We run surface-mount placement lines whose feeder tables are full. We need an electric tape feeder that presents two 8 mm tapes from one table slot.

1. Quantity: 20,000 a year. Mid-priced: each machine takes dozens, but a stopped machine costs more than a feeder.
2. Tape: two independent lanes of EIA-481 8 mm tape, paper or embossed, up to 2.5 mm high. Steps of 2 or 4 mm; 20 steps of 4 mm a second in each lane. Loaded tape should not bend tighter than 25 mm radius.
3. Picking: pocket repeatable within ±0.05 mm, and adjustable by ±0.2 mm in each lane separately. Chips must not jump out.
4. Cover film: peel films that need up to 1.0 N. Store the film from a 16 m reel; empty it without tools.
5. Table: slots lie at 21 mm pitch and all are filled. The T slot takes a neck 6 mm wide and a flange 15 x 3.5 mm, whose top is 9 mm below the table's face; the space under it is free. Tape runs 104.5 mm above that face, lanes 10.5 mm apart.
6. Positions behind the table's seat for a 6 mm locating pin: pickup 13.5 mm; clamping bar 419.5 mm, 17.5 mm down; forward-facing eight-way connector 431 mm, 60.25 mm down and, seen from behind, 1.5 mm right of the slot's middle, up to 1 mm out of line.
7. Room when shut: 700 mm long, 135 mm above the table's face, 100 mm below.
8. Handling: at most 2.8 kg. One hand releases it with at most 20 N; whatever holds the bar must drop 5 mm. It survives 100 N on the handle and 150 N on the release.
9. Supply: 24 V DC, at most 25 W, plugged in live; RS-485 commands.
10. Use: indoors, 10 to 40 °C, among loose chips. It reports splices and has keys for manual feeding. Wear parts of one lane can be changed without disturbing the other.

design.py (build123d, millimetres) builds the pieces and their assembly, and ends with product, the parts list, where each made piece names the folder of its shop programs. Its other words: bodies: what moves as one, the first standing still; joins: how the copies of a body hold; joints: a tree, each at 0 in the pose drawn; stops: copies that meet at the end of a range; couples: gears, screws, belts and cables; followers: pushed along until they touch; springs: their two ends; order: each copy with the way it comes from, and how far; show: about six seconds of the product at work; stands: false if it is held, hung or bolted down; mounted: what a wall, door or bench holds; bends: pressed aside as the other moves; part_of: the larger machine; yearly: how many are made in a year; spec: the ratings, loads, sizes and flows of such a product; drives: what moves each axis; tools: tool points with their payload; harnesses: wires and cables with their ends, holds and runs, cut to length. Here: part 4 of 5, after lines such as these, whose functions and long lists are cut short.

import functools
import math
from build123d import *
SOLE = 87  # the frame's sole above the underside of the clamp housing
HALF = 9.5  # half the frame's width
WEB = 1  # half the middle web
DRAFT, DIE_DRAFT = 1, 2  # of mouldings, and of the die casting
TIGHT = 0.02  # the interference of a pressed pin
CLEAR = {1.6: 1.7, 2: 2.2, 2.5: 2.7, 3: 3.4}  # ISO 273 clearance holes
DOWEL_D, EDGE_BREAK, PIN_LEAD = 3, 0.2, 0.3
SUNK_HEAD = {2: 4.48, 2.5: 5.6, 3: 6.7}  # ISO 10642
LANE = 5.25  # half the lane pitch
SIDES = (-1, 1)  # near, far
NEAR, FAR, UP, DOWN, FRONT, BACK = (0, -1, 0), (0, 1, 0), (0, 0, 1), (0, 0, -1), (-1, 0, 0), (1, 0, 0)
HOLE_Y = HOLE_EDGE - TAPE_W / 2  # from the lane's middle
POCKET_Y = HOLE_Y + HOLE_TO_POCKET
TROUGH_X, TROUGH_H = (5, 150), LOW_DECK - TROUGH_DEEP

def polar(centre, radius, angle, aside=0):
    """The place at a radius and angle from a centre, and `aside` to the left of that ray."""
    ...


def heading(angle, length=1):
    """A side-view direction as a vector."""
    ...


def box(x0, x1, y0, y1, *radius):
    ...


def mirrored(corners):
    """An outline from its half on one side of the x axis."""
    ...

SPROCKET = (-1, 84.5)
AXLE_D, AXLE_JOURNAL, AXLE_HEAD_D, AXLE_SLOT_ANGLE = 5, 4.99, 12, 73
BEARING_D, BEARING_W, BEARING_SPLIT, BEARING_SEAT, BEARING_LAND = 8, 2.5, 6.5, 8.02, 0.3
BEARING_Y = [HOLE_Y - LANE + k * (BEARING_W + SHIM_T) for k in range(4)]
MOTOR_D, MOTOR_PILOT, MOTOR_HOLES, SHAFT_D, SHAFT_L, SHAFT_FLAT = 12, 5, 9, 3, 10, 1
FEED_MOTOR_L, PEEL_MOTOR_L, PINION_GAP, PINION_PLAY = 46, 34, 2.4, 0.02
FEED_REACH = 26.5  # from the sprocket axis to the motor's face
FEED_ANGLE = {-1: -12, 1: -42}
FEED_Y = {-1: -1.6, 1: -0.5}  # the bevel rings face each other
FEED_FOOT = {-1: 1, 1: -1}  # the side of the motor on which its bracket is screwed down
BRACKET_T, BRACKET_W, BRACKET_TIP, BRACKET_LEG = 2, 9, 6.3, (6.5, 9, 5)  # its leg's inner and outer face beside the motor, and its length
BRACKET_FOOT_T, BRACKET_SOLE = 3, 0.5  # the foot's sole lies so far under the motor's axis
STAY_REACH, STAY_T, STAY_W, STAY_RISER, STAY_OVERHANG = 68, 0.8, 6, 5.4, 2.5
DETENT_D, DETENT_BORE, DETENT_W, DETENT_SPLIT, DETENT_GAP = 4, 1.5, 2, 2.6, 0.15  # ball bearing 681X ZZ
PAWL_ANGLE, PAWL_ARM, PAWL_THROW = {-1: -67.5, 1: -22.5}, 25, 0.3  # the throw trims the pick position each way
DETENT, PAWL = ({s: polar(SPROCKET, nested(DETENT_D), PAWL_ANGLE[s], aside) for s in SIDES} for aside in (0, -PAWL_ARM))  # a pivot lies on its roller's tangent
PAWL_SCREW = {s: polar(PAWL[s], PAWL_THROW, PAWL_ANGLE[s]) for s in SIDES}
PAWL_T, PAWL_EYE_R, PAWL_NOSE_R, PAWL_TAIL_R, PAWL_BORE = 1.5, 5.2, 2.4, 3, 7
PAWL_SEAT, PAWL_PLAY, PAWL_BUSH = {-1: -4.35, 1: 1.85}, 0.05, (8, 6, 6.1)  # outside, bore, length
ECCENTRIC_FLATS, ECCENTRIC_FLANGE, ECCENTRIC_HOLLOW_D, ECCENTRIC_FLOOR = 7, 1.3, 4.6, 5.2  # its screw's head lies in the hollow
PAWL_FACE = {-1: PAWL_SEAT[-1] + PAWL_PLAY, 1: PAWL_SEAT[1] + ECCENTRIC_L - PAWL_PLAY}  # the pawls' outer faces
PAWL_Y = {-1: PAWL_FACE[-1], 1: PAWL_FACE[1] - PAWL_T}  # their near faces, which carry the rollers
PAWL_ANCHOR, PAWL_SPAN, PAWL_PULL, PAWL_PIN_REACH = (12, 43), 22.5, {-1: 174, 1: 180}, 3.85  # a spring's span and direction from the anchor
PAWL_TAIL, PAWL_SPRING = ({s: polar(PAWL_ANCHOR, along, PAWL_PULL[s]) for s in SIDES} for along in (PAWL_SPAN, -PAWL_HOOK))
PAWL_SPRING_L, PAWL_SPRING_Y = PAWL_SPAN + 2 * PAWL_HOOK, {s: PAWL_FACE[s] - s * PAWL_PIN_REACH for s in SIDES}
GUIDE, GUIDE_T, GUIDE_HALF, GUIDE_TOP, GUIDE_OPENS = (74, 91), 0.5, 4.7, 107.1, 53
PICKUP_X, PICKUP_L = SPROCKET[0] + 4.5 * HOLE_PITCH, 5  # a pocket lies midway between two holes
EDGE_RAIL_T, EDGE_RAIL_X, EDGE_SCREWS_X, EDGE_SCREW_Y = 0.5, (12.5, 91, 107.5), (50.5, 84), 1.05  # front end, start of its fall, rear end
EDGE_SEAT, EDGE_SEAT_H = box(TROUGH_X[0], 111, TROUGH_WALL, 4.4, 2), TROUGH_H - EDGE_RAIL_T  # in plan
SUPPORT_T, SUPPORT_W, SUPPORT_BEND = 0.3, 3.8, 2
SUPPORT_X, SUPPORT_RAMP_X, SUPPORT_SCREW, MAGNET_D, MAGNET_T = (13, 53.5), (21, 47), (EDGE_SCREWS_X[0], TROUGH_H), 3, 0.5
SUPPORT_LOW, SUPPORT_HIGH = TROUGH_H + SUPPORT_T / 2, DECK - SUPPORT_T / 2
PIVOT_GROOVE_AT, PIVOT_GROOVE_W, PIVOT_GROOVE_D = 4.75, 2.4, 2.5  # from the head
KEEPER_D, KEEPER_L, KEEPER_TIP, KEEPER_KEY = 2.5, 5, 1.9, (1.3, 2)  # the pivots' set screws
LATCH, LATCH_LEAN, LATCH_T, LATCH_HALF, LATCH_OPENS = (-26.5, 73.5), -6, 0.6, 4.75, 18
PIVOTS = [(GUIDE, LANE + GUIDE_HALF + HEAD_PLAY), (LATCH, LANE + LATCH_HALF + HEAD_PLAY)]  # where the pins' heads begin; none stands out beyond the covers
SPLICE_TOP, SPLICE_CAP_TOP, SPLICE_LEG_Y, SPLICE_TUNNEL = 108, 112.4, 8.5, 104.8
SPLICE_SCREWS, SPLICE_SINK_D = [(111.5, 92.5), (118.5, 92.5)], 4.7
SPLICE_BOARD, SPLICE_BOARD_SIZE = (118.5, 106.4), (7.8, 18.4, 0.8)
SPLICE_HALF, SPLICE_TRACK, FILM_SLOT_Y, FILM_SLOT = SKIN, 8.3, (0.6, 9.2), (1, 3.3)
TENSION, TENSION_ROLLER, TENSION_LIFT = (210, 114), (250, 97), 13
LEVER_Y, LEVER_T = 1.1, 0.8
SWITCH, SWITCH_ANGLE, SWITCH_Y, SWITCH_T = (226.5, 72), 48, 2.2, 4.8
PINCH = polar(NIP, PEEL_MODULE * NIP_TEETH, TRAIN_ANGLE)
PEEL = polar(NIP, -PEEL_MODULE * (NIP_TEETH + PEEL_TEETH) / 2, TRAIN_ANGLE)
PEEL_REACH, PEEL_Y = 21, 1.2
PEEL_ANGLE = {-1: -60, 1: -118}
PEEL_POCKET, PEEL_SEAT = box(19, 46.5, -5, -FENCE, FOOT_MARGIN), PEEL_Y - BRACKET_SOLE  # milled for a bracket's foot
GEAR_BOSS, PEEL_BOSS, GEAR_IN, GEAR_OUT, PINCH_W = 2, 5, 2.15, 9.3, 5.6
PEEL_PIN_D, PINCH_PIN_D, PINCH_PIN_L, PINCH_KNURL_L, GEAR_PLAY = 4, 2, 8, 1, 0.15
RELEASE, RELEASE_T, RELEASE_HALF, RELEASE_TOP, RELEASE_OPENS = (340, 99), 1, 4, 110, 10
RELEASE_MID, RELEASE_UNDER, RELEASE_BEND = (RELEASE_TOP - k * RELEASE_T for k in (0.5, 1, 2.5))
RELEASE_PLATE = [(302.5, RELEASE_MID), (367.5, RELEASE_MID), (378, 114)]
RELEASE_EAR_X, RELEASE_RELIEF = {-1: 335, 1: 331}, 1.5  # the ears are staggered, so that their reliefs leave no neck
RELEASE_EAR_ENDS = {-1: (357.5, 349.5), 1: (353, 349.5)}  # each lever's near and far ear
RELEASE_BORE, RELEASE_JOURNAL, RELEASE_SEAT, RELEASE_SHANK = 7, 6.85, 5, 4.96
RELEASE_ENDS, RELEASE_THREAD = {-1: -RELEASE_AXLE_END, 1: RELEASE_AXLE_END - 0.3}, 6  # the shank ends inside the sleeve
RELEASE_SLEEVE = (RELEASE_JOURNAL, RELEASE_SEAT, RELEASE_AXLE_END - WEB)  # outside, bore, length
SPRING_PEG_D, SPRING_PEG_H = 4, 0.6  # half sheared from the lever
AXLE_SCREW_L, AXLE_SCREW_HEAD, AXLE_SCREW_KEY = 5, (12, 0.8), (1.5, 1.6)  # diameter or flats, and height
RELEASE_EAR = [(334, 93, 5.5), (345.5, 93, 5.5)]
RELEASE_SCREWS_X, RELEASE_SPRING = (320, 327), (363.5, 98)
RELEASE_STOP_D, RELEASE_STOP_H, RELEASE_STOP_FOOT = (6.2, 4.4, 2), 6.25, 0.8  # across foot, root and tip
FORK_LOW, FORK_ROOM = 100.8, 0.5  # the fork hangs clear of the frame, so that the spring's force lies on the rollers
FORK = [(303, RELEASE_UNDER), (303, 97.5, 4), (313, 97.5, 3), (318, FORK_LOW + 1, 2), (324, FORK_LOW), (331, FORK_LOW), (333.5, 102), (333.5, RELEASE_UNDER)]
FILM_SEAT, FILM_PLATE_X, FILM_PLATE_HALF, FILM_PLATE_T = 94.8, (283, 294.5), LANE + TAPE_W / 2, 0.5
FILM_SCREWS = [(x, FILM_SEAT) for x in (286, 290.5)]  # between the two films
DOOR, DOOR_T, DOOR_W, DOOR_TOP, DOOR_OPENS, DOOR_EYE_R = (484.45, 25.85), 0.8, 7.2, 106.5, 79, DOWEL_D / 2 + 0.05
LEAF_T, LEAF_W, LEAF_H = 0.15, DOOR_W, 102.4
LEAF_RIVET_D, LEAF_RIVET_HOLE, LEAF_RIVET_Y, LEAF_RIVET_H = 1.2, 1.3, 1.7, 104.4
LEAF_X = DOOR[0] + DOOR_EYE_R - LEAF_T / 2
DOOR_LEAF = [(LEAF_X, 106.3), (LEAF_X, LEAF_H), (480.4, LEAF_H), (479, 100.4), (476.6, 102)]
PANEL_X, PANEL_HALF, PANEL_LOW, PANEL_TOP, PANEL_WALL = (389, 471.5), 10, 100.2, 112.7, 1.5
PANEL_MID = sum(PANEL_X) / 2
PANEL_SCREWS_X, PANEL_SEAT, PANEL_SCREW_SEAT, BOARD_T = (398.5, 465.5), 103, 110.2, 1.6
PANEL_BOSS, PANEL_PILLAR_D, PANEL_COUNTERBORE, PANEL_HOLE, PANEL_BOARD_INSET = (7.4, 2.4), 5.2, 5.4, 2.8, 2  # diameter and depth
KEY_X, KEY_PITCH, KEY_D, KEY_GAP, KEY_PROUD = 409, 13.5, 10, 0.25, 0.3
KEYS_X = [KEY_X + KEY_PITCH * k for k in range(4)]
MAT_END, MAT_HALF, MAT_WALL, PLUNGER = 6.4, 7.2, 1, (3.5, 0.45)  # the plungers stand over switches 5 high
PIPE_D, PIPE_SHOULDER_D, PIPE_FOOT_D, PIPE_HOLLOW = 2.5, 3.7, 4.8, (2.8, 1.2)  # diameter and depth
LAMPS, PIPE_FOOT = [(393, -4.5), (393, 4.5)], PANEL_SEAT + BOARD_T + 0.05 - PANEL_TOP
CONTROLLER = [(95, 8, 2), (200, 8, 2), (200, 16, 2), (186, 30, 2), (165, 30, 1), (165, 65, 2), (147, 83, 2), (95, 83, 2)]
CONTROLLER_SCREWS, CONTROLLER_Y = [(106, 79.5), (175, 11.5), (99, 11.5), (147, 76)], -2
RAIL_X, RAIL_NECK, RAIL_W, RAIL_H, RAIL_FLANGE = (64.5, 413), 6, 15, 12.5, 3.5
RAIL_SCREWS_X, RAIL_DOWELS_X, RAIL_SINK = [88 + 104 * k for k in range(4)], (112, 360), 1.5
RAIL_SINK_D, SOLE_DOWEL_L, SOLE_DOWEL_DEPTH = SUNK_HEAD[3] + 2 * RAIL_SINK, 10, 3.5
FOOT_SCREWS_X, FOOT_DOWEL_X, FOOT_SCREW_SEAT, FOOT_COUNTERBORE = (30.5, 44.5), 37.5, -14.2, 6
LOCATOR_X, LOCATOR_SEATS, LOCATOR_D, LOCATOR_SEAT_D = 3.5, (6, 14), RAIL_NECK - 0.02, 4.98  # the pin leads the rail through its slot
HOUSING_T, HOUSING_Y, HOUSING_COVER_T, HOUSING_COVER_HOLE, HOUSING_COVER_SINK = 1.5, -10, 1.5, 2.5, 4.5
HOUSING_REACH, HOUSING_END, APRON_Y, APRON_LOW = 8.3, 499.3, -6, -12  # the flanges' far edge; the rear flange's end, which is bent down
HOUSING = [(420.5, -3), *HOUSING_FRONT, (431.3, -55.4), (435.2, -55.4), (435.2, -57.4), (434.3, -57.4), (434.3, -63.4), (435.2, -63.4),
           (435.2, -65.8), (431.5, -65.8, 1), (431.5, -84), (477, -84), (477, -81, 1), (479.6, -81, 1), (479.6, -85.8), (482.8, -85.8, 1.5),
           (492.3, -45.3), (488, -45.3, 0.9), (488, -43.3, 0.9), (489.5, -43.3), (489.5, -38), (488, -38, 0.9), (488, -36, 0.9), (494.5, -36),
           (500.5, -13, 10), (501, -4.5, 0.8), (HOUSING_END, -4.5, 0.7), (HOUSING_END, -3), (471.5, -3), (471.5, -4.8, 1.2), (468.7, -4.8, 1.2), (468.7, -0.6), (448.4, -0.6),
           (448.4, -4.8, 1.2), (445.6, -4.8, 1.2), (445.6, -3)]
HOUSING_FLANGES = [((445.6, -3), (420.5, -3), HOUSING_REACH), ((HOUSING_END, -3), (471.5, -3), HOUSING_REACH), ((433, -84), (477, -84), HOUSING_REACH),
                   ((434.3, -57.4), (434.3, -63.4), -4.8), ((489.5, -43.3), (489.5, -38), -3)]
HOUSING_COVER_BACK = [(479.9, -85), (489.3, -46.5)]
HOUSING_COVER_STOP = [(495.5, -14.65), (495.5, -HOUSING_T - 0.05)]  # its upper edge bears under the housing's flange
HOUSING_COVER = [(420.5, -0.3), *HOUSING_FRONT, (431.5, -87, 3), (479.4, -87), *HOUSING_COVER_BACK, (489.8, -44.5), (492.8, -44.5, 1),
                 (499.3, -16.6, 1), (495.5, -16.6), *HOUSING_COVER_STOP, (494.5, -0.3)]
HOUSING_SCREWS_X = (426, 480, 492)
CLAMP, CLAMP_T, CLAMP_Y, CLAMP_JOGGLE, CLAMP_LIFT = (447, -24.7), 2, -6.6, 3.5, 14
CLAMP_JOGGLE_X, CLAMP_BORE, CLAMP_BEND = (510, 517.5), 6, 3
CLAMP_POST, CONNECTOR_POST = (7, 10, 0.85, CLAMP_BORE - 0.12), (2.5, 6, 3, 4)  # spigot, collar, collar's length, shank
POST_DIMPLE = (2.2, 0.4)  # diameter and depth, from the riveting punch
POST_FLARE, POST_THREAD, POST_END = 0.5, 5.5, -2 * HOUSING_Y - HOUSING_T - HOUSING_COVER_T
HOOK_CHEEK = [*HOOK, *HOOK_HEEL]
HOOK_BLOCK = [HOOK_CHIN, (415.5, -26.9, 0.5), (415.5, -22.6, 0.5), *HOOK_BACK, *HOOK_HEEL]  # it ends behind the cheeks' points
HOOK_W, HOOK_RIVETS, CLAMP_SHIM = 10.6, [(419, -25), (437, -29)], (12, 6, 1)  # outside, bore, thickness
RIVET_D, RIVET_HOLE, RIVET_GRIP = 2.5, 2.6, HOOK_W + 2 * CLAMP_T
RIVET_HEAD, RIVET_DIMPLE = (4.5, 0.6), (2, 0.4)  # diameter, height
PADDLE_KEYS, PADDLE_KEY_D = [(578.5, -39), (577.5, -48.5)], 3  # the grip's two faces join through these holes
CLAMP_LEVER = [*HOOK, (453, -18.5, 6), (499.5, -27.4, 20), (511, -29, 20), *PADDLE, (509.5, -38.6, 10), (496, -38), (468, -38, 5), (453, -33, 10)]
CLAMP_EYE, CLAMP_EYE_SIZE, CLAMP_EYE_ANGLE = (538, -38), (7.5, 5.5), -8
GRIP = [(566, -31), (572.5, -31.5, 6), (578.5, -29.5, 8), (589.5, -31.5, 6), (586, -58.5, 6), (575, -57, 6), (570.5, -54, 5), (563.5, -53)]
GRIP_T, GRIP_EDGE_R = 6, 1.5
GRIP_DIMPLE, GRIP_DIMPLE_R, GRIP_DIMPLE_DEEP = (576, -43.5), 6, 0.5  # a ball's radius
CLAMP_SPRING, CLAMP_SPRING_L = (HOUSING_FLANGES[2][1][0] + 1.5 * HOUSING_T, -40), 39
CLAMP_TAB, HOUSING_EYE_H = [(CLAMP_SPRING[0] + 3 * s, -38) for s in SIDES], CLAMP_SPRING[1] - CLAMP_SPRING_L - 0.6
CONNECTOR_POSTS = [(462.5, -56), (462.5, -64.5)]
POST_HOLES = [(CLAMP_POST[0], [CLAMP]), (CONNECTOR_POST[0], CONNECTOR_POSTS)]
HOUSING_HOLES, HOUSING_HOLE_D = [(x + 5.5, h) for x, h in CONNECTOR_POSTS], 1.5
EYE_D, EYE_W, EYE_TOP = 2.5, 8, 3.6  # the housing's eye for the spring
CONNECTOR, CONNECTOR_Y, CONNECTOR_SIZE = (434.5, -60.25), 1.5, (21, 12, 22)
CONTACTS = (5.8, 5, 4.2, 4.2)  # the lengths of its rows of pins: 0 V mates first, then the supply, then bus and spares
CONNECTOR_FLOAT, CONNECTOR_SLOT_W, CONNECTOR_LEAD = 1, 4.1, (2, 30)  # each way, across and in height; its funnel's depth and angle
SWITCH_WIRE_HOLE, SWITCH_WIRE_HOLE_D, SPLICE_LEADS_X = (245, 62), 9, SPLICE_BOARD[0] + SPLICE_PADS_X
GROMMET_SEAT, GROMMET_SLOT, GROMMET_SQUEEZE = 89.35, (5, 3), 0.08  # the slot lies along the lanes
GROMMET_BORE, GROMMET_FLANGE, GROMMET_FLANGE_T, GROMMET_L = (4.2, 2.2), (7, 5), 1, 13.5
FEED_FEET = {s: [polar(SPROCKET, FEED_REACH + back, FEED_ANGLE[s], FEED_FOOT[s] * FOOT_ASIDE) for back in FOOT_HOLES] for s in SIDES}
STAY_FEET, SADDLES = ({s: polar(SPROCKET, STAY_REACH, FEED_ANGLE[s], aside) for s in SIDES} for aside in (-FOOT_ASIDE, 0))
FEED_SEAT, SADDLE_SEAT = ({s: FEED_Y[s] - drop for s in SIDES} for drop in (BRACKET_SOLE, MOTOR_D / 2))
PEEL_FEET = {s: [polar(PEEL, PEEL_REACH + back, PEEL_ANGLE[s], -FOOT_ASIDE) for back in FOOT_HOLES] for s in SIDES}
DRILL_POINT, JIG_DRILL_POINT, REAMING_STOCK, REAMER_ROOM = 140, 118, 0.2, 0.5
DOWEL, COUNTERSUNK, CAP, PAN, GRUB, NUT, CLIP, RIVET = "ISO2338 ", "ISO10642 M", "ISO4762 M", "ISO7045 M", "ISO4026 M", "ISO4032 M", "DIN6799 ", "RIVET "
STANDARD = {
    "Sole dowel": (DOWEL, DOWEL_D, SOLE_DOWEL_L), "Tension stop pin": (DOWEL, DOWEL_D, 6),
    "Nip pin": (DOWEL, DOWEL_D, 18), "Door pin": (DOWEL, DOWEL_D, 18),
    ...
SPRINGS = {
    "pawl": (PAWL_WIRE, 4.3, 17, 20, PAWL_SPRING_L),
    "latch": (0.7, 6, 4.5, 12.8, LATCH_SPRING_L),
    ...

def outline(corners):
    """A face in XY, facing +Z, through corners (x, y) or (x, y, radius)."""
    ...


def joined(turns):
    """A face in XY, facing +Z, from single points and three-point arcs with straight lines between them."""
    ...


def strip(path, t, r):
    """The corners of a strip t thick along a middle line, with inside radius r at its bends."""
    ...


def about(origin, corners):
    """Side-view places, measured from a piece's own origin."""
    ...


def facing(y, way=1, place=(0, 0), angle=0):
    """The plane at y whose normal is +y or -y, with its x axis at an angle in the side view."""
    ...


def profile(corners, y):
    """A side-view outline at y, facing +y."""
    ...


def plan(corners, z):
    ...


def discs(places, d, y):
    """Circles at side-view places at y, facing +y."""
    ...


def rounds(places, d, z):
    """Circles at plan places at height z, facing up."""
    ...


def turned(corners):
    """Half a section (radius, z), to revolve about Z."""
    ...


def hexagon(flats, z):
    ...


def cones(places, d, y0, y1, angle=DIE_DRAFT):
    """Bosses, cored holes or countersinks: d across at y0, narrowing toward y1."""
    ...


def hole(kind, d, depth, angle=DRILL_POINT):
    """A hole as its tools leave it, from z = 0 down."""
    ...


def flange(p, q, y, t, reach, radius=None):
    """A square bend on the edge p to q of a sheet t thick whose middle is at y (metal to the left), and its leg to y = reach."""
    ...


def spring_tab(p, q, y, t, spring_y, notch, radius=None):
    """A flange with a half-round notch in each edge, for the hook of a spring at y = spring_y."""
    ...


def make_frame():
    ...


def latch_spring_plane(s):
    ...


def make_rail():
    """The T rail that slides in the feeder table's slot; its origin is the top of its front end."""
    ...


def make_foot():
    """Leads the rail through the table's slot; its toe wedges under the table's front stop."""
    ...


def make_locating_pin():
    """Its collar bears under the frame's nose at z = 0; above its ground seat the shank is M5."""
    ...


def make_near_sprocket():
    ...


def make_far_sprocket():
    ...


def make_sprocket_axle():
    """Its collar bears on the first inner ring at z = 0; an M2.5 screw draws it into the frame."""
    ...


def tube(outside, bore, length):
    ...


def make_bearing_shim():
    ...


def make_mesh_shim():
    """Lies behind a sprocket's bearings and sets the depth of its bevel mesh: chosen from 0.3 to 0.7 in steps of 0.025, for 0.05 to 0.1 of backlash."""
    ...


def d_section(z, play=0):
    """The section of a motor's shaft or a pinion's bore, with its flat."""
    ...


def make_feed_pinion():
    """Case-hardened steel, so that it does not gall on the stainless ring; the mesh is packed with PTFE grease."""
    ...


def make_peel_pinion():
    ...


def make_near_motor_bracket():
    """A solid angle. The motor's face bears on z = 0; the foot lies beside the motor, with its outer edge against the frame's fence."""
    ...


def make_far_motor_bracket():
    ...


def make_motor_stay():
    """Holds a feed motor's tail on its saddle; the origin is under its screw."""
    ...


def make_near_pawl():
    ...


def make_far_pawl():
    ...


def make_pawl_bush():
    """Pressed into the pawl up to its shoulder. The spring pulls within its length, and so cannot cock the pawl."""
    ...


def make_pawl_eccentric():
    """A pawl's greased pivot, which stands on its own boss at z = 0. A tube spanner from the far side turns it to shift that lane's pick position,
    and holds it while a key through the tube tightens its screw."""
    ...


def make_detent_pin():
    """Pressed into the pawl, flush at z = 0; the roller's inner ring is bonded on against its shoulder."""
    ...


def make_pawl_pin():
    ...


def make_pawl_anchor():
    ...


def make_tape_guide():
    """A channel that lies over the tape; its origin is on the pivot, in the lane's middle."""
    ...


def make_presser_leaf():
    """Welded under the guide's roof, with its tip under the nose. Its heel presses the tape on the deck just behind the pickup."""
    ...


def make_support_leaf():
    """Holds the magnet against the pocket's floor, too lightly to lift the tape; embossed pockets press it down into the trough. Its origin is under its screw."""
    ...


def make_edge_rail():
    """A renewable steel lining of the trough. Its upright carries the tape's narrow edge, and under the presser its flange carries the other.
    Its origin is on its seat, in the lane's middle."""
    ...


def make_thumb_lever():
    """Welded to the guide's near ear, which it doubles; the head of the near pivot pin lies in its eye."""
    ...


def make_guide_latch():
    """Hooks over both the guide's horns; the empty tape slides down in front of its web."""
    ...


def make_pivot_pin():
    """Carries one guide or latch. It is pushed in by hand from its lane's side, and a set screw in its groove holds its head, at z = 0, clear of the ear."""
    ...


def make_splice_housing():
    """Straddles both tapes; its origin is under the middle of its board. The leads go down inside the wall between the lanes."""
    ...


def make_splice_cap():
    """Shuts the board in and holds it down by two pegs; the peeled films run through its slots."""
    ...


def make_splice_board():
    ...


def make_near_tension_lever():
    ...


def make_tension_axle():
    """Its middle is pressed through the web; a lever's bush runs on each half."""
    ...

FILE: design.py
def release_lever(lane):
    """A rocker: its spring lifts the tail, and so presses the pinch roller down."""
    t, half, top = RELEASE_T, RELEASE_HALF - RELEASE_T / 2, RELEASE_TOP - RELEASE_T / 2 - RELEASE[1]
    peg = (RELEASE_SPRING[0] - RELEASE[0], 0)
    with BuildPart() as lever:
        extrude(profile(strip(about(RELEASE, RELEASE_PLATE), t, 3), -RELEASE_HALF), 2 * RELEASE_HALF)
        # each ear with its reliefs and its bend
        for s, end in zip(SIDES, RELEASE_EAR_ENDS[lane]):
            x0, x1, root = RELEASE_EAR_X[s] - RELEASE[0], end - RELEASE[0], s * (RELEASE_HALF - 2.5 * t)
            extrude(plan(box(x0 - RELEASE_RELIEF, x1 + RELEASE_RELIEF, root, s * LANE, 0.6), top - t), 2 * t, mode=Mode.SUBTRACT)
            extrude(Plane.YZ.offset(x0) * outline(strip([(0, top), (s * half, top), (s * half, top - 2.2 * t)], t, 1.5 * t)), x1 - x0)
            extrude(profile(about(RELEASE, [(RELEASE_EAR_X[s], RELEASE_BEND), *RELEASE_EAR, (end, RELEASE_BEND - 0.7, 0.5), (end, RELEASE_BEND)]), s * RELEASE_HALF), -s * t)
        extrude(discs([(0, 0)], RELEASE_BORE, -RELEASE_HALF), 2 * RELEASE_HALF, mode=Mode.SUBTRACT)
        extrude(rounds([(x - RELEASE[0], 0) for x in RELEASE_SCREWS_X], CLEAR[2], top - t), 2 * t, mode=Mode.SUBTRACT)
        # a peg keeps the spring's upper end in place
        extrude(rounds([peg], SPRING_PEG_D, top - t / 2), -SPRING_PEG_H)
        extrude(rounds([peg], SPRING_PEG_D, top + t / 2), -SPRING_PEG_H, mode=Mode.SUBTRACT)
    return lever.part


def make_near_release_lever():
    return release_lever(-1)


def make_far_release_lever():
    return release_lever(1)


def fork_gap(more=0):
    """The pinch roller's room between the fork's cheeks."""
    half = PINCH_W / 2 + 0.2 + more
    return Solid.extrude_taper(-plan(box(-8, 8 + more, -half, half, 0.5), RELEASE_UNDER - PINCH[1]), (0, 0, -12), DRAFT / 2)


def fork_moulding():
    top, half = RELEASE_UNDER - PINCH[1], RELEASE_HALF + 0.1
    front, x0, x1, ear, back = (x - PINCH[0] for x in (FORK[0][0], *RELEASE_SCREWS_X, RELEASE_EAR_X[1] - FORK_ROOM, FORK[-1][0]))
    with BuildPart() as fork:
        # its far rear corner leaves room for the lever's ear
        extrude(plan([(front, -half), (back, -half), (back, 1), (ear, 1, 0.5), (ear, half), (front, half)], top), -12, taper=DRAFT / 2)
        extrude(profile(about(PINCH, FORK), -5), 10, mode=Mode.INTERSECT)
        add(fork_gap(), mode=Mode.SUBTRACT)
        extrude([plan(box(x - 1.1, x + 1.1, -2.4, y, 0.5), top) for x, y in (((x0 + x1) / 2, 2.4), (x1 + 3.7, 0))], -6, taper=DRAFT, mode=Mode.SUBTRACT)  # coring
    return fork.part


def make_pinch_fork():
    """Carries the pinch roller under the release lever; its origin is on the roller's pin."""
    with BuildPart() as fork:
        add(fork_moulding())
        extrude(discs([(0, 0)], PINCH_PIN_D, -5), 10, mode=Mode.SUBTRACT)
        extrude(rounds([(x - PINCH[0], 0) for x in RELEASE_SCREWS_X], 2, RELEASE_UNDER - PINCH[1]), -12, mode=Mode.SUBTRACT)
    return fork.part


def make_pinch_pin():
    """Its upper end is knurled, and bites into the fork's outer cheek."""
    r = (PINCH_PIN_D + TIGHT) / 2
    with BuildPart() as pin:
        revolve(turned([(0, 0), (r - EDGE_BREAK, 0), (r, EDGE_BREAK), (r, PINCH_PIN_L), (0, PINCH_PIN_L)]), Axis.Z)
    return pin.part


def make_release_stop():
    """The spring stands on its foot at z = 0; the lever's peg comes down on its tip."""
    foot, root, tip = (d / 2 for d in RELEASE_STOP_D)
    with BuildPart() as stop:
        revolve(turned([(0, -RELEASE_STOP_FOOT), (foot, -RELEASE_STOP_FOOT), (foot, 0), (root, 0, 0.2), (tip, RELEASE_STOP_H, 0.3), (0, RELEASE_STOP_H)]), Axis.Z)
        revolve(turned([(0, -RELEASE_STOP_FOOT), (tip, -RELEASE_STOP_FOOT), (tip / 2, RELEASE_STOP_H / 2, 0.3), (0, RELEASE_STOP_H / 2)]), Axis.Z, mode=Mode.SUBTRACT)
    return stop.part


def make_release_axle():
    """The near lever's journal, and a shank through the web. The far screw clamps the web between shoulder and sleeve."""
    journal, stem, (near, far), edge = RELEASE_JOURNAL / 2, RELEASE_SHANK / 2, RELEASE_ENDS.values(), EDGE_BREAK
    with BuildPart() as axle:
        revolve(turned([(0, near), (journal - edge, near), (journal, near + edge), (journal, -WEB), (stem, -WEB), (stem, far - edge), (stem - edge, far), (0, far)]), Axis.Z)
        add([Plane((0, 0, end), z_dir=(0, 0, s)) * hole("tap", 3, RELEASE_THREAD) for s, end in RELEASE_ENDS.items()], mode=Mode.SUBTRACT)
    return axle.part


def make_release_sleeve():
    """The far lever's journal."""
    return tube(*RELEASE_SLEEVE)


def make_axle_screw():
    """M3 with a wide, thin head."""
    (head, high), (flats, deep) = AXLE_SCREW_HEAD, AXLE_SCREW_KEY
    with BuildPart() as screw:
        revolve(turned([*shank(3, AXLE_SCREW_L), (1.5, -0.5), (1.34, -0.5), (1.34, 0), (head / 2, 0), (head / 2, high, 0.3), (1.9, high), (0, high - 0.6)]), Axis.Z)
        extrude(hexagon(flats, high), -deep, mode=Mode.SUBTRACT)
    return screw.part


def make_film_plate():
    """Leads both films onto the nip rollers; its origin is under its front screw."""
    with BuildPart() as sheet:
        extrude(outline(box(*(x - FILM_SCREWS[0][0] for x in FILM_PLATE_X), -FILM_PLATE_HALF, FILM_PLATE_HALF, 0.5)), FILM_PLATE_T)
        with Locations(*about(FILM_SCREWS[0], FILM_SCREWS)):
            Hole(CLEAR[2] / 2)
    return sheet.part


def leaf_rivet_holes(origin):
    """Through a door and its leaf, about either one's origin."""
    (x, h), = about(origin, [(LEAF_X - LEAF_T, LEAF_RIVET_H)])
    return [Solid.make_cylinder(LEAF_RIVET_HOLE / 2, 2 * DOOR_T, Plane((x, s * LEAF_RIVET_Y, h), z_dir=BACK)) for s in SIDES]


def make_film_door():
    """Shuts one film chamber; its lower end is curled round the hinge pin."""
    with BuildPart() as door:
        with BuildSketch(Plane.XZ):
            Circle(DOOR_EYE_R + DOOR_T)
            Circle(DOOR_EYE_R, mode=Mode.SUBTRACT)
            Polygon((0, 0), (4, 0), polar((0, 0), 4, 70), align=None, mode=Mode.SUBTRACT)
            with Locations((DOOR_EYE_R, 0)):
                Rectangle(DOOR_T, DOOR_TOP - DOOR[1], align=Align.MIN)
        extrude(amount=DOOR_W / 2, both=True)
        add(leaf_rivet_holes(DOOR), mode=Mode.SUBTRACT)
    return door.part


def make_door_leaf():
    """Snaps over the ridge on the chamber's roof."""
    with BuildPart() as leaf:
        extrude(profile(strip(about(DOOR_LEAF[1], DOOR_LEAF), LEAF_T, 4 * LEAF_T), -LEAF_W / 2), LEAF_W)
        add(leaf_rivet_holes(DOOR_LEAF[1]), mode=Mode.SUBTRACT)
    return leaf.part


# ================================================================ panel and boards
def panel_places(xs):
    return [(x - PANEL_MID, 0) for x in xs]


def make_panel_case():
    """Open below; its origin is the middle of its rim."""
    half, high, w = PANEL_MID - PANEL_X[0], PANEL_TOP - PANEL_LOW, PANEL_WALL
    screws, board_top = panel_places(PANEL_SCREWS_X), PANEL_SEAT + BOARD_T - PANEL_LOW
    with BuildPart() as case:
        extrude(outline(box(-half, half, -PANEL_HALF, PANEL_HALF, 1)), high, taper=DRAFT)
        fillet(case.edges().group_by(Axis.Z)[-1], 0.5)
        extrude(outline(box(w - half, half - w, w - PANEL_HALF, PANEL_HALF - w, 0.8)), high - w, taper=DRAFT, mode=Mode.SUBTRACT)
        fillet(case.edges(Select.LAST).group_by(Axis.Z)[-1], 0.4)
        # pillars that hold the board down
        extrude(rounds(screws, PANEL_BOSS[0], high - w), -PANEL_BOSS[1])
        with Locations(*[(x, y, board_top) for x, y in screws]):
            Cone(PANEL_PILLAR_D / 2, PANEL_PILLAR_D / 2 + 0.1, 5, align=(Align.CENTER, Align.CENTER, Align.MIN))
        extrude(rounds(screws, PANEL_COUNTERBORE, PANEL_SCREW_SEAT - PANEL_LOW), 4, mode=Mode.SUBTRACT)
        extrude(rounds(screws, PANEL_HOLE, 0), high, mode=Mode.SUBTRACT)
        # holes for keys and light pipes
        extrude(rounds(panel_places(KEYS_X), KEY_D + 2 * KEY_GAP, high) + rounds(about((PANEL_MID, 0), LAMPS), PIPE_D, high), -w, mode=Mode.SUBTRACT)
    return case.part


def make_key_mat():
    """Four keys (lane, pitch, forward, back) on a skirt that stands on the board."""
    keys, high = panel_places(KEYS_X), PANEL_TOP - PANEL_WALL - PANEL_SEAT - BOARD_T
    x0, x1 = keys[0][0] - MAT_END, keys[-1][0] + MAT_END
    with BuildPart() as mat:
        extrude(outline(box(x0, x1, -MAT_HALF, MAT_HALF, 2)), high)
        extrude(outline(box(x0 + MAT_WALL, x1 - MAT_WALL, MAT_WALL - MAT_HALF, MAT_HALF - MAT_WALL, 1)), high - MAT_WALL, mode=Mode.SUBTRACT)
        extrude(rounds(keys, KEY_D, high), PANEL_WALL + KEY_PROUD)
        fillet(mat.edges().group_by(Axis.Z)[-1], KEY_PROUD)
        extrude(rounds(keys, PLUNGER[0], high - MAT_WALL), -PLUNGER[1])
    return mat.part


def make_light_pipe():
    """Stands over its lamp on the board, with its shoulder under the case's top."""
    r, shoulder, foot, hollow, roof = PIPE_D / 2 + TIGHT, PIPE_SHOULDER_D / 2, PIPE_FOOT_D / 2, PIPE_HOLLOW[0] / 2, PIPE_FOOT + PIPE_HOLLOW[1]
    with BuildPart() as pipe:
        revolve(turned([(0, 0), (r, 0), (r, -PANEL_WALL), (shoulder, -PANEL_WALL), (foot, PIPE_FOOT + 1), (foot, PIPE_FOOT), (hollow, PIPE_FOOT),
                        (hollow - 0.2, roof, 0.3), (0, roof)]), Axis.Z)
    return pipe.part


def make_panel_board():
    with BuildPart() as board:
        with BuildSketch():
            RectangleRounded(PANEL_X[1] - PANEL_X[0] - 2 * PANEL_BOARD_INSET, 2 * (PANEL_HALF - PANEL_BOARD_INSET), 1)
            with Locations(*panel_places(PANEL_SCREWS_X)):
                Circle(CLEAR[2.5] / 2, mode=Mode.SUBTRACT)
        extrude(amount=BOARD_T)
    return board.part


def on_controller(corners):
    """Side-view places as seen on the controller's parts side, from its first corner."""
    return [(-c[0], *c[1:]) for c in about(CONTROLLER[0], corners)]


def make_controller_board():
    with BuildPart() as board:
        extrude(outline(on_controller(CONTROLLER)), BOARD_T)
        extrude(rounds(on_controller(CONTROLLER_SCREWS), CLEAR[2.5], 0), BOARD_T, mode=Mode.SUBTRACT)
    return board.part


# ================================================================ clamp (origins on the lever's pivot)
def make_clamp_housing():
    t = HOUSING_T
    (eye_x, eye_h), (_, floor) = about(CLAMP, [(CLAMP_SPRING[0], HOUSING_EYE_H), (0, t / 2 - SOLE)])
    apron = [(HOUSING_END - t, -t / 2), (HOUSING_END + 1.5 * t, -t / 2), (HOUSING_END + 1.5 * t, APRON_LOW)]
    with BuildPart() as housing:
        extrude(profile(about(CLAMP, HOUSING), HOUSING_Y), t)
        add([flange(*about(CLAMP, [p, q]), HOUSING_Y + t / 2, t, reach) for p, q, reach in HOUSING_FLANGES])
        extrude(profile(strip(about(CLAMP, apron), t, t), APRON_Y), HOUSING_REACH - APRON_Y)
        for d, places in (*POST_HOLES, (HOUSING_HOLE_D, HOUSING_HOLES)):
            extrude(discs(about(CLAMP, places), d, HOUSING_Y), t, mode=Mode.SUBTRACT)
        for d, places in POST_HOLES:
            add(cones(about(CLAMP, places), d + 2 * POST_FLARE, HOUSING_Y, HOUSING_Y + 1, 45), mode=Mode.SUBTRACT)
        extrude(rounds([(x - CLAMP[0], 0) for x in HOUSING_SCREWS_X], CLEAR[3], -CLAMP[1]), -t, mode=Mode.SUBTRACT)
        # the floor's end is bent up as an eye for the spring's hook
        extrude(profile(strip([(eye_x - 3, floor), (eye_x, floor), (eye_x, eye_h + EYE_TOP)], t, t), 0), EYE_W / 2, both=True)
        with BuildSketch(Plane((eye_x, 0, eye_h), z_dir=BACK)):
            Circle(EYE_D / 2)
        extrude(amount=t, both=True, mode=Mode.SUBTRACT)
    return housing.part


def make_housing_cover():
    """Closes the far side and the back; its upper tab stops the lever."""
    t = HOUSING_COVER_T
    with BuildPart() as lid:
        extrude(profile(about(CLAMP, HOUSING_COVER), -HOUSING_Y), -t)
        add([flange(*about(CLAMP, edge), -HOUSING_Y - t / 2, t, reach) for edge, reach in ((HOUSING_COVER_BACK, -8), (HOUSING_COVER_STOP, -7.2))])
        places = about(CLAMP, [CLAMP, *CONNECTOR_POSTS])
        extrude(discs(places, HOUSING_COVER_HOLE, -HOUSING_Y), -t, mode=Mode.SUBTRACT)
        add(cones(places, HOUSING_COVER_SINK, -HOUSING_Y, -HOUSING_Y - 1.1, 45), mode=Mode.SUBTRACT)
    return lid.part


def post(spigot, collar, collar_l, d):
    """Its collar bears on the housing at z = 0, and its spigot is riveted flush; M2 at the far end takes the cover."""
    r, low = spigot / 2, -HOUSING_T
    with BuildPart() as pillar:
        revolve(turned([(0, low + POST_DIMPLE[1]), (POST_DIMPLE[0] / 2, low), (r + POST_FLARE, low), (r, low + POST_FLARE), (r, 0), (collar / 2, 0, 0.2), (collar / 2, collar_l, 0.2), (d / 2, collar_l),
                        (d / 2, POST_END, 0.3), (0, POST_END)]), Axis.Z)
        add(Pos(0, 0, POST_END) * hole("tap", 2, POST_THREAD, JIG_DRILL_POINT), mode=Mode.SUBTRACT)
    return pillar.part


def make_clamp_post():
    return post(*CLAMP_POST)


def make_connector_post():
    return post(*CONNECTOR_POST)


def make_clamp_lever():
    (x0, x1), through = (x - CLAMP[0] for x in CLAMP_JOGGLE_X), CLAMP_JOGGLE + 2 * CLAMP_T
    with BuildPart() as lever:
        extrude(plan(strip([(-40, 0), (x0, 0), (x1, CLAMP_JOGGLE), (140, CLAMP_JOGGLE)], CLAMP_T, CLAMP_BEND), -40), 60)
        extrude(profile(about(CLAMP, CLAMP_LEVER), -CLAMP_T), through, mode=Mode.INTERSECT)
        add(spring_tab(*about(CLAMP, CLAMP_TAB), 0, CLAMP_T, -CLAMP_Y, 1.5, CLAMP_BEND))
        for d, places in ((CLAMP_BORE, [CLAMP]), (RIVET_HOLE, HOOK_RIVETS), (PADDLE_KEY_D, PADDLE_KEYS)):
            extrude(discs(about(CLAMP, places), d, -CLAMP_T), through, mode=Mode.SUBTRACT)
        with BuildSketch(Plane.XZ):
            with Locations(*about(CLAMP, [CLAMP_EYE])):
                SlotOverall(*CLAMP_EYE_SIZE, rotation=CLAMP_EYE_ANGLE)
        extrude(amount=-through, mode=Mode.SUBTRACT)
    return lever.part


def hook_layer(corners, t):
    with BuildPart() as hook:
        extrude(profile(about(CLAMP, corners), 0), t)
        extrude(discs([(0, 0)], CLAMP_BORE, 0) + discs(about(CLAMP, HOOK_RIVETS), RIVET_HOLE, 0), t, mode=Mode.SUBTRACT)
    return hook.part


def make_clamp_hook():
    """Riveted between lever and cheek. Its ramp rides under the table's bar, and its back flank draws the feeder home."""
    return hook_layer(HOOK_BLOCK, HOOK_W)


def make_hook_cheek():
    return hook_layer(HOOK_CHEEK, CLAMP_T)


def make_hook_rivet():
    """Its head bears on the cheek; its tail is spun over the lever at z = 0."""
    r, (head, high), (dimple, deep) = RIVET_D / 2, RIVET_HEAD, RIVET_DIMPLE
    with BuildPart() as rivet:
        revolve(turned([(0, deep - high), (dimple / 2, -high), (head / 2, -high, 0.3), (head / 2, 0), (r, 0),
                        (r, RIVET_GRIP), (head / 2, RIVET_GRIP), (head / 2, RIVET_GRIP + high, 0.3), (0, RIVET_GRIP + high)]), Axis.Z)
    return rivet.part


def lever_in_grip():
    return Pos(CLAMP[0] - GRIP[0][0], -CLAMP_JOGGLE, CLAMP[1] - GRIP[0][1]) * make_clamp_lever()


def make_clamp_grip():
    """Moulded over the lever's paddle."""
    lever = lever_in_grip()
    with BuildPart() as grip:
        extrude(profile(about(GRIP[0], GRIP), -GRIP_T / 2), GRIP_T)
        fillet([edge for edge in grip.edges().filter_by(Plane.XZ) if edge.center().X > 0], GRIP_EDGE_R)
        with Locations(*[(x, s * (GRIP_T / 2 + GRIP_DIMPLE_R - GRIP_DIMPLE_DEEP), h) for x, h in about(GRIP[0], [GRIP_DIMPLE]) for s in SIDES]):
            Sphere(GRIP_DIMPLE_R, mode=Mode.SUBTRACT)
        add(lever, mode=Mode.SUBTRACT)
    return grip.part


# ================================================================ springs
def coil(name):
    wire, outside, _, _, fitted = SPRINGS[name]
    return tube(outside, outside - 2 * wire, fitted)


def make_pawl_spring():
    return coil("pawl")


def make_latch_spring():
    return coil("latch")


def make_tension_spring():
    return coil("tension")


def make_release_spring():
    return coil("release")


def make_clamp_spring():
    return coil("clamp")


# ================================================================ bought parts
def make_motor_case(length):
    """A 12 mm planetary gearmotor; its shaft leaves the face z = 0 along +z."""
    r, spigot = MOTOR_D / 2, MOTOR_PILOT / 2 - 0.01
    with BuildPart() as case:
        revolve(turned([(0, -length), (r, -length, 0.5), (r, -16.4), (r - 0.2, -16.2), (r, -16), (r, 0), (spigot, 0), (spigot, 1),
                        (SHAFT_D / 2 + 0.02, 1), (SHAFT_D / 2 + 0.02, -6), (0, -6)]), Axis.Z)
        extrude(rounds([(0, s * MOTOR_HOLES / 2) for s in SIDES], 1.6, 0), -3, mode=Mode.SUBTRACT)
    return case.part


def make_motor_shaft():
    with BuildPart() as shaft:
        extrude(rounds([(0, 0)], SHAFT_D, -6), 6 + PINION_GAP)
        extrude(d_section(PINION_GAP), SHAFT_L - PINION_GAP)
    return shaft.part


def make_photo_switch():
    """A slotted photo switch with a side lead; the origin is between its screws, the slot opens to +x."""
    body = [(-4, -6, 0.5), (1, -6), (1, -10.8, 3), (9, -10.8, 3), (9, -6), (17, -6, 0.5), (17, -1.9), (8.5, -1.9), (8.5, 1.9), (17, 1.9), (17, 4), (14, 6), (-4, 6, 0.5)]
    with BuildPart() as switch:
        extrude(profile(body, -SWITCH_T / 2), SWITCH_T)
        extrude(discs([(0, -4), (0, 4)], 2.2, -SWITCH_T / 2), SWITCH_T, mode=Mode.SUBTRACT)
    return switch.part

def make_connector():
    """An eight-way drawer connector. The funnel at its mouth, x = 0, finds the table's plug; its slotted lug floats on two posts."""
    (length, width, height), (funnel, flare) = CONNECTOR_SIZE, CONNECTOR_LEAD
    with BuildPart() as plug:
        extrude(profile(box(0, length, -height / 2, height / 2, 1), -width / 2), width)
        extrude(profile(box(length - 2, length + 11.5, -9.5, 9.5, 1.5), -width / 2), width)
        with BuildSketch(Plane.XZ):
            with Locations(*about(CONNECTOR, CONNECTOR_POSTS)):
                SlotOverall(CONNECTOR_POST[3] + 2 * CONNECTOR_FLOAT, CONNECTOR_SLOT_W, rotation=90)
        extrude(amount=width, both=True, mode=Mode.SUBTRACT)
        cavity = Plane.YZ.offset(funnel) * outline(box(-4.5, 4.5, -9.5, 9.5, 1))
        extrude(cavity, 6, mode=Mode.SUBTRACT)
        extrude(cavity, -funnel, taper=-flare, mode=Mode.SUBTRACT)
        for row, reach in enumerate(CONTACTS):
            with BuildSketch(Plane.YZ.offset(funnel + 6)):
                with Locations((0, 3 * row - 4.5)), GridLocations(3, 3, 2, 1):
                    Circle(0.5)
            extrude(amount=-reach)
    return plug.part


def make_grommet():
    """An oval rubber sleeve, which leads the wires through the frame up to the sensor's housing; its flange bears on z = 0."""
    with BuildPart() as grommet:
        with BuildSketch():
            SlotOverall(*(size + GROMMET_SQUEEZE for size in GROMMET_SLOT))
        extrude(amount=GROMMET_L)
        with BuildSketch():
            SlotOverall(*GROMMET_FLANGE)
        extrude(amount=-GROMMET_FLANGE_T)
        with BuildSketch():
            SlotOverall(*GROMMET_BORE)
        extrude(amount=GROMMET_L, both=True, mode=Mode.SUBTRACT)
    return grommet.part


def make_magnet():
    """Keeps the uncovered chip from jumping out of its pocket."""
    with BuildPart() as magnet:
        Cylinder(MAGNET_D / 2, MAGNET_T, align=(Align.CENTER, Align.CENTER, Align.MIN))
        chamfer(magnet.edges().filter_by(GeomType.CIRCLE), 0.15)
    return magnet.part


def shank(d, length):
    return [(0, -length), (0.4 * d, -length), (d / 2, 0.1 * d - length)]


def make_countersunk_screw(d, length):
    head, key = SUNK_HEAD[d], {2: 1.3, 2.5: 1.5, 3: 2}[d]
    with BuildPart() as screw:
        revolve(turned([*shank(d, length), (d / 2, (d - head) / 2), (head / 2, 0), (0, 0)]), Axis.Z)
        extrude(hexagon(key, 0), -0.5 * d, mode=Mode.SUBTRACT)
    return screw.part


def make_cap_screw(d, length):
    head, key = {1.6: (3, 1.5), 2: (3.8, 1.5), 3: (5.5, 2.5)}[d]
    with BuildPart() as screw:
        revolve(turned([*shank(d, length), (d / 2, 0), (head / 2, 0), (head / 2, d, 0.1 * d), (0, d)]), Axis.Z)
        extrude(hexagon(key, d), -0.55 * d, mode=Mode.SUBTRACT)
    return screw.part


def make_pan_screw(d, length):
    high = {1.6: 1.3, 2: 1.6, 2.5: 2.1}[d]
    with BuildPart() as screw:
        revolve(turned([*shank(d, length), (d / 2, 0), (d, 0), (d, high, 0.6 * high), (0, high)]), Axis.Z)
        with BuildSketch(Plane.XY.offset(high)):
            Rectangle(d, 0.25 * d)
            Rectangle(0.25 * d, d)
        extrude(amount=-0.55 * high, mode=Mode.SUBTRACT)
    return screw.part


def make_set_screw(d, length):
    point = (d - KEEPER_TIP) / 2
    with BuildPart() as screw:
        revolve(turned([(0, -length), (d / 2 - point, -length), (d / 2, point - length), (d / 2, 0), (0, 0)]), Axis.Z)
        extrude(hexagon(KEEPER_KEY[0], 0), -KEEPER_KEY[1], mode=Mode.SUBTRACT)
    return screw.part


def make_nut(d):
    flats, high = {2: (4, 1.6), 5: (8, 4.7)}[d]
    with BuildPart() as nut:
        extrude(hexagon(flats, 0), high)
        Hole(d / 2)
    return nut.part


def make_dowel(d, length):
    """Placed by its middle."""
    with BuildPart() as pin:
        Cylinder(d / 2, length, align=(Align.CENTER, Align.CENTER, Align.MIN))
        chamfer(pin.edges().filter_by(GeomType.CIRCLE), 0.1 * d)
    return Pos(0, 0, -length / 2) * pin.part


def make_e_clip(d):
    r = {2.3: 3, 3.2: 3.5}[d]
    with BuildPart() as clip:
        with BuildSketch():
            Circle(r)
            Circle(d / 2, mode=Mode.SUBTRACT)
            Polygon(*mirrored([(0, -0.4 * d), (r, -0.55 * d)]), align=None, mode=Mode.SUBTRACT)
        extrude(amount=0.6)
    return clip.part


def make_solid_rivet(d, grip):
    """As set, with a round head at each end of its grip."""
    head = [(0.875 * d, 0), (0.53 * d, 0.436 * d), (0, 0.6 * d)]
    with BuildPart() as rivet:
        revolve(Plane.XZ * joined([[(d / 2, -grip)], [(d / 2, 0)], head, [(r, -grip - z) for r, z in head[::-1]]]), Axis.Z)
    return rivet.part


def standard(name):
    kind, *sizes = STANDARD[name]
    return {DOWEL: make_dowel, COUNTERSUNK: make_countersunk_screw, CAP: make_cap_screw, PAN: make_pan_screw, GRUB: make_set_screw,
            NUT: make_nut, CLIP: make_e_clip, RIVET: make_solid_rivet}[kind](*sizes)


# ================================================================ assembly
def spot(place, y=0):
    """A side-view place in the product's frame."""
    return (place[0], y, SOLE + place[1])


def at(place=(0, 0), y=0, angle=0):
    """For a piece drawn in the side view, turned by an angle in it."""
    return Pos(spot(place, y)) * Rot(0, -angle, 0)


def across(place, y, way, angle=0):
    """For a piece drawn about z, which then points to +y or -y."""
    return Pos(0, 0, SOLE) * facing(y, way, place, angle).location


def pointing(place, y, angle, way=1):
    """For a piece drawn about z, which then points along an angle in the side view; its x points to +y or -y."""
    return Plane(spot(place, y), x_dir=(0, way, 0), z_dir=heading(angle)).location


def hooked(place, y, angle):
    """For a spring that pulls along an angle in the side view, with its hooks in that plane."""
    return pointing(place, y, angle) * Rot(0, 0, 90)


def feed_motor(s, reach=FEED_REACH):
    return pointing(polar(SPROCKET, reach, FEED_ANGLE[s]), FEED_Y[s], FEED_ANGLE[s] + 180, FEED_FOOT[s])


def peel_motor(s, reach=PEEL_REACH):
    return pointing(polar(PEEL, reach, PEEL_ANGLE[s]), s * PEEL_Y, PEEL_ANGLE[s] + 180, -1)


def copies(piece, places):
    return [place * piece for place in places]


def lanes(piece, place, angle=0, y=0):
    """One copy in each lane."""
    return [at(place, s * LANE + y, angle) * piece for s in SIDES]


def both(piece, place, y, angle=0):
    """One copy on each side of the web, with its z pointing outward."""
    return [across(place, s * y, s, angle) * piece for s in SIDES]


if __name__ == "__main__":
    motors = [place(s) for place in (feed_motor, peel_motor) for s in SIDES]
    detents = [across(DETENT[s], PAWL_Y[s] - DETENT_GAP, -1) for s in SIDES]
    upward = Rot(180, 0, 0)
    assembly = Compound(children=[
        at() * make_frame(),  # Frame-1
        at((RAIL_X[0], 0)) * make_rail(),  # Rail-1
        at((FOOT_DOWEL_X, 0)) * make_foot(),  # Foot-1
        *copies(standard("Sole dowel"), [at((x, SOLE_DOWEL_DEPTH - SOLE_DOWEL_L / 2)) for x in (*RAIL_DOWELS_X, FOOT_DOWEL_X)]),  # Sole dowel
        *copies(standard("Rail screw"), [at((x, RAIL_SINK - RAIL_H)) * upward for x in RAIL_SCREWS_X]),  # Rail screw
        *copies(standard("Foot screw"), [at((x, FOOT_SCREW_SEAT)) * upward for x in FOOT_SCREWS_X]),  # Foot screw
        at((LOCATOR_X, LOCATOR_SEATS[0])) * make_locating_pin(),  # Locating pin-1
        at((LOCATOR_X, LOCATOR_SEATS[1])) * standard("Locating nut"),  # Locating nut-1
        across(SPROCKET, HOLE_Y - LANE, 1) * make_near_sprocket(),  # Near sprocket-1
        across(SPROCKET, HOLE_Y + LANE, -1) * make_far_sprocket(),  # Far sprocket-1
        *copies(tube(BEARING_D, BEARING_SPLIT + 0.04, BEARING_W), [across(SPROCKET, y, 1) for y in BEARING_Y]),  # Bearing outer ring
        *copies(tube(BEARING_SPLIT, AXLE_D, BEARING_W), [across(SPROCKET, y, 1) for y in BEARING_Y]),  # Bearing inner ring
        *copies(make_bearing_shim(), [across(SPROCKET, y + BEARING_W, 1) for y in BEARING_Y[0::2]]),  # Bearing shim
        *copies(make_mesh_shim(), [across(SPROCKET, y + BEARING_W, 1) for y in BEARING_Y[1::2]]),  # Mesh shim
        across(SPROCKET, BEARING_Y[0], 1, AXLE_SLOT_ANGLE) * make_sprocket_axle(),  # Sprocket axle-1
        across(SPROCKET, HALF, 1) * standard("Sprocket screw"),  # Sprocket screw-1
        *copies(make_motor_case(FEED_MOTOR_L), motors[:2]),  # Feed motor case
        *copies(make_motor_shaft(), motors[:2]),  # Feed motor shaft
        *copies(make_feed_pinion(), [feed_motor(s, 0) for s in SIDES]),  # Feed pinion
        *copies(make_motor_case(PEEL_MOTOR_L), motors[2:]),  # Peel motor case
        *copies(make_motor_shaft(), motors[2:]),  # Peel motor shaft
        *copies(make_peel_pinion(), [peel_motor(s, 0) for s in SIDES]),  # Peel pinion
        *copies(make_near_motor_bracket(), motors[0::2]),  # Near motor bracket
        *copies(make_far_motor_bracket(), motors[1::2]),  # Far motor bracket
        *copies(standard("Motor screw"), [m * Pos(0, s * MOTOR_HOLES / 2, BRACKET_T) for m in motors for s in SIDES]),  # Motor screw
        *copies(make_motor_stay(), [across(STAY_FEET[s], FEED_SEAT[s], 1, FEED_ANGLE[s] + 90) for s in SIDES]),  # Motor stay
        *copies(standard("Stay screw"), [across(STAY_FEET[s], FEED_SEAT[s] + STAY_T, 1) for s in SIDES]),  # Stay screw
        *copies(standard("Bracket screw"), [across(p, FEED_SEAT[s] + BRACKET_FOOT_T, 1) for s in SIDES for p in FEED_FEET[s]]
                + [across(p, s * (PEEL_SEAT + BRACKET_FOOT_T), s) for s in SIDES for p in PEEL_FEET[s]]),  # Bracket screw
        at(PAWL[-1], PAWL_Y[-1]) * make_near_pawl(),  # Near pawl-1
        at(PAWL[1], PAWL_Y[1]) * make_far_pawl(),  # Far pawl-1
        *copies(make_pawl_bush(), [across(PAWL[s], PAWL_FACE[s], -s) for s in SIDES]),  # Pawl bush
        *copies(make_pawl_pin(), [across(PAWL_TAIL[s], PAWL_FACE[s], -s) for s in SIDES]),  # Pawl pin
        *copies(make_detent_pin(), [across(DETENT[s], PAWL_Y[s] + PAWL_T, -1) for s in SIDES]),  # Detent pin
        *copies(tube(DETENT_D, DETENT_SPLIT + 0.04, DETENT_W), detents),  # Detent bearing outer ring
        *copies(tube(DETENT_SPLIT, DETENT_BORE, DETENT_W), detents),  # Detent bearing inner ring
        *copies(make_pawl_eccentric(), [across(PAWL[s], PAWL_SEAT[s], 1, PAWL_ANGLE[s]) for s in SIDES]),  # Pawl eccentric
        *copies(standard("Pawl screw"), [across(PAWL_SCREW[s], PAWL_SEAT[s] + ECCENTRIC_FLOOR, 1) for s in SIDES]),  # Pawl screw
        across(PAWL_ANCHOR, 0, 1) * make_pawl_anchor(),  # Pawl anchor-1
        *copies(make_pawl_spring(), [hooked(PAWL_SPRING[s], PAWL_SPRING_Y[s], PAWL_PULL[s]) for s in SIDES]),  # Pawl spring
        *lanes(make_edge_rail(), (0, EDGE_SEAT_H)),  # Edge rail
        *lanes(make_support_leaf(), SUPPORT_SCREW, y=EDGE_SCREW_Y),  # Support leaf
        *lanes(make_magnet(), (PICKUP_X, SUPPORT_HIGH - SUPPORT_T / 2 - MAGNET_T), y=POCKET_Y),  # Pickup magnet
        *copies(standard("Support screw"), [at((x, TROUGH_H + t), s * LANE + EDGE_SCREW_Y) for x, t in zip(EDGE_SCREWS_X, (SUPPORT_T, 0)) for s in SIDES]),  # Support screw
        *lanes(make_tape_guide(), GUIDE),  # Tape guide
        *lanes(make_presser_leaf(), GUIDE),  # Presser leaf
        *lanes(make_thumb_lever(), GUIDE, y=-GUIDE_HALF),  # Thumb lever
        *lanes(make_guide_latch(), LATCH, LATCH_LEAN),  # Guide latch
        *copies(make_pivot_pin(), [across(p, s * y, -s) for p, y in PIVOTS for s in SIDES]),  # Pivot pin
        *copies(standard("Pivot screw"), [at((x, h + PIVOT_GROOVE_D / 2 + KEEPER_L), s * (y - PIVOT_GROOVE_AT)) for (x, h), y in PIVOTS for s in SIDES]),  # Pivot screw
        *copies(make_latch_spring(), [at() * latch_spring_plane(s).location for s in SIDES]),  # Latch spring
        at((SPLICE_LEADS_X, GROMMET_SEAT)) * make_grommet(),  # Grommet-1
        at(SPLICE_BOARD) * make_splice_housing(),  # Splice housing-1
        at(SPLICE_BOARD) * make_splice_board(),  # Splice board-1
        at((SPLICE_BOARD[0], SPLICE_TOP)) * make_splice_cap(),  # Splice cap-1
        *copies(standard("Splice screw"), [across(p, SPLICE_HALF - 0.1, 1) for p in SPLICE_SCREWS]),  # Splice screw
        across(TENSION, 0, 1) * make_tension_axle(),  # Tension axle-1
        at(TENSION, -LEVER_Y) * make_near_tension_lever(),  # Near tension lever-1
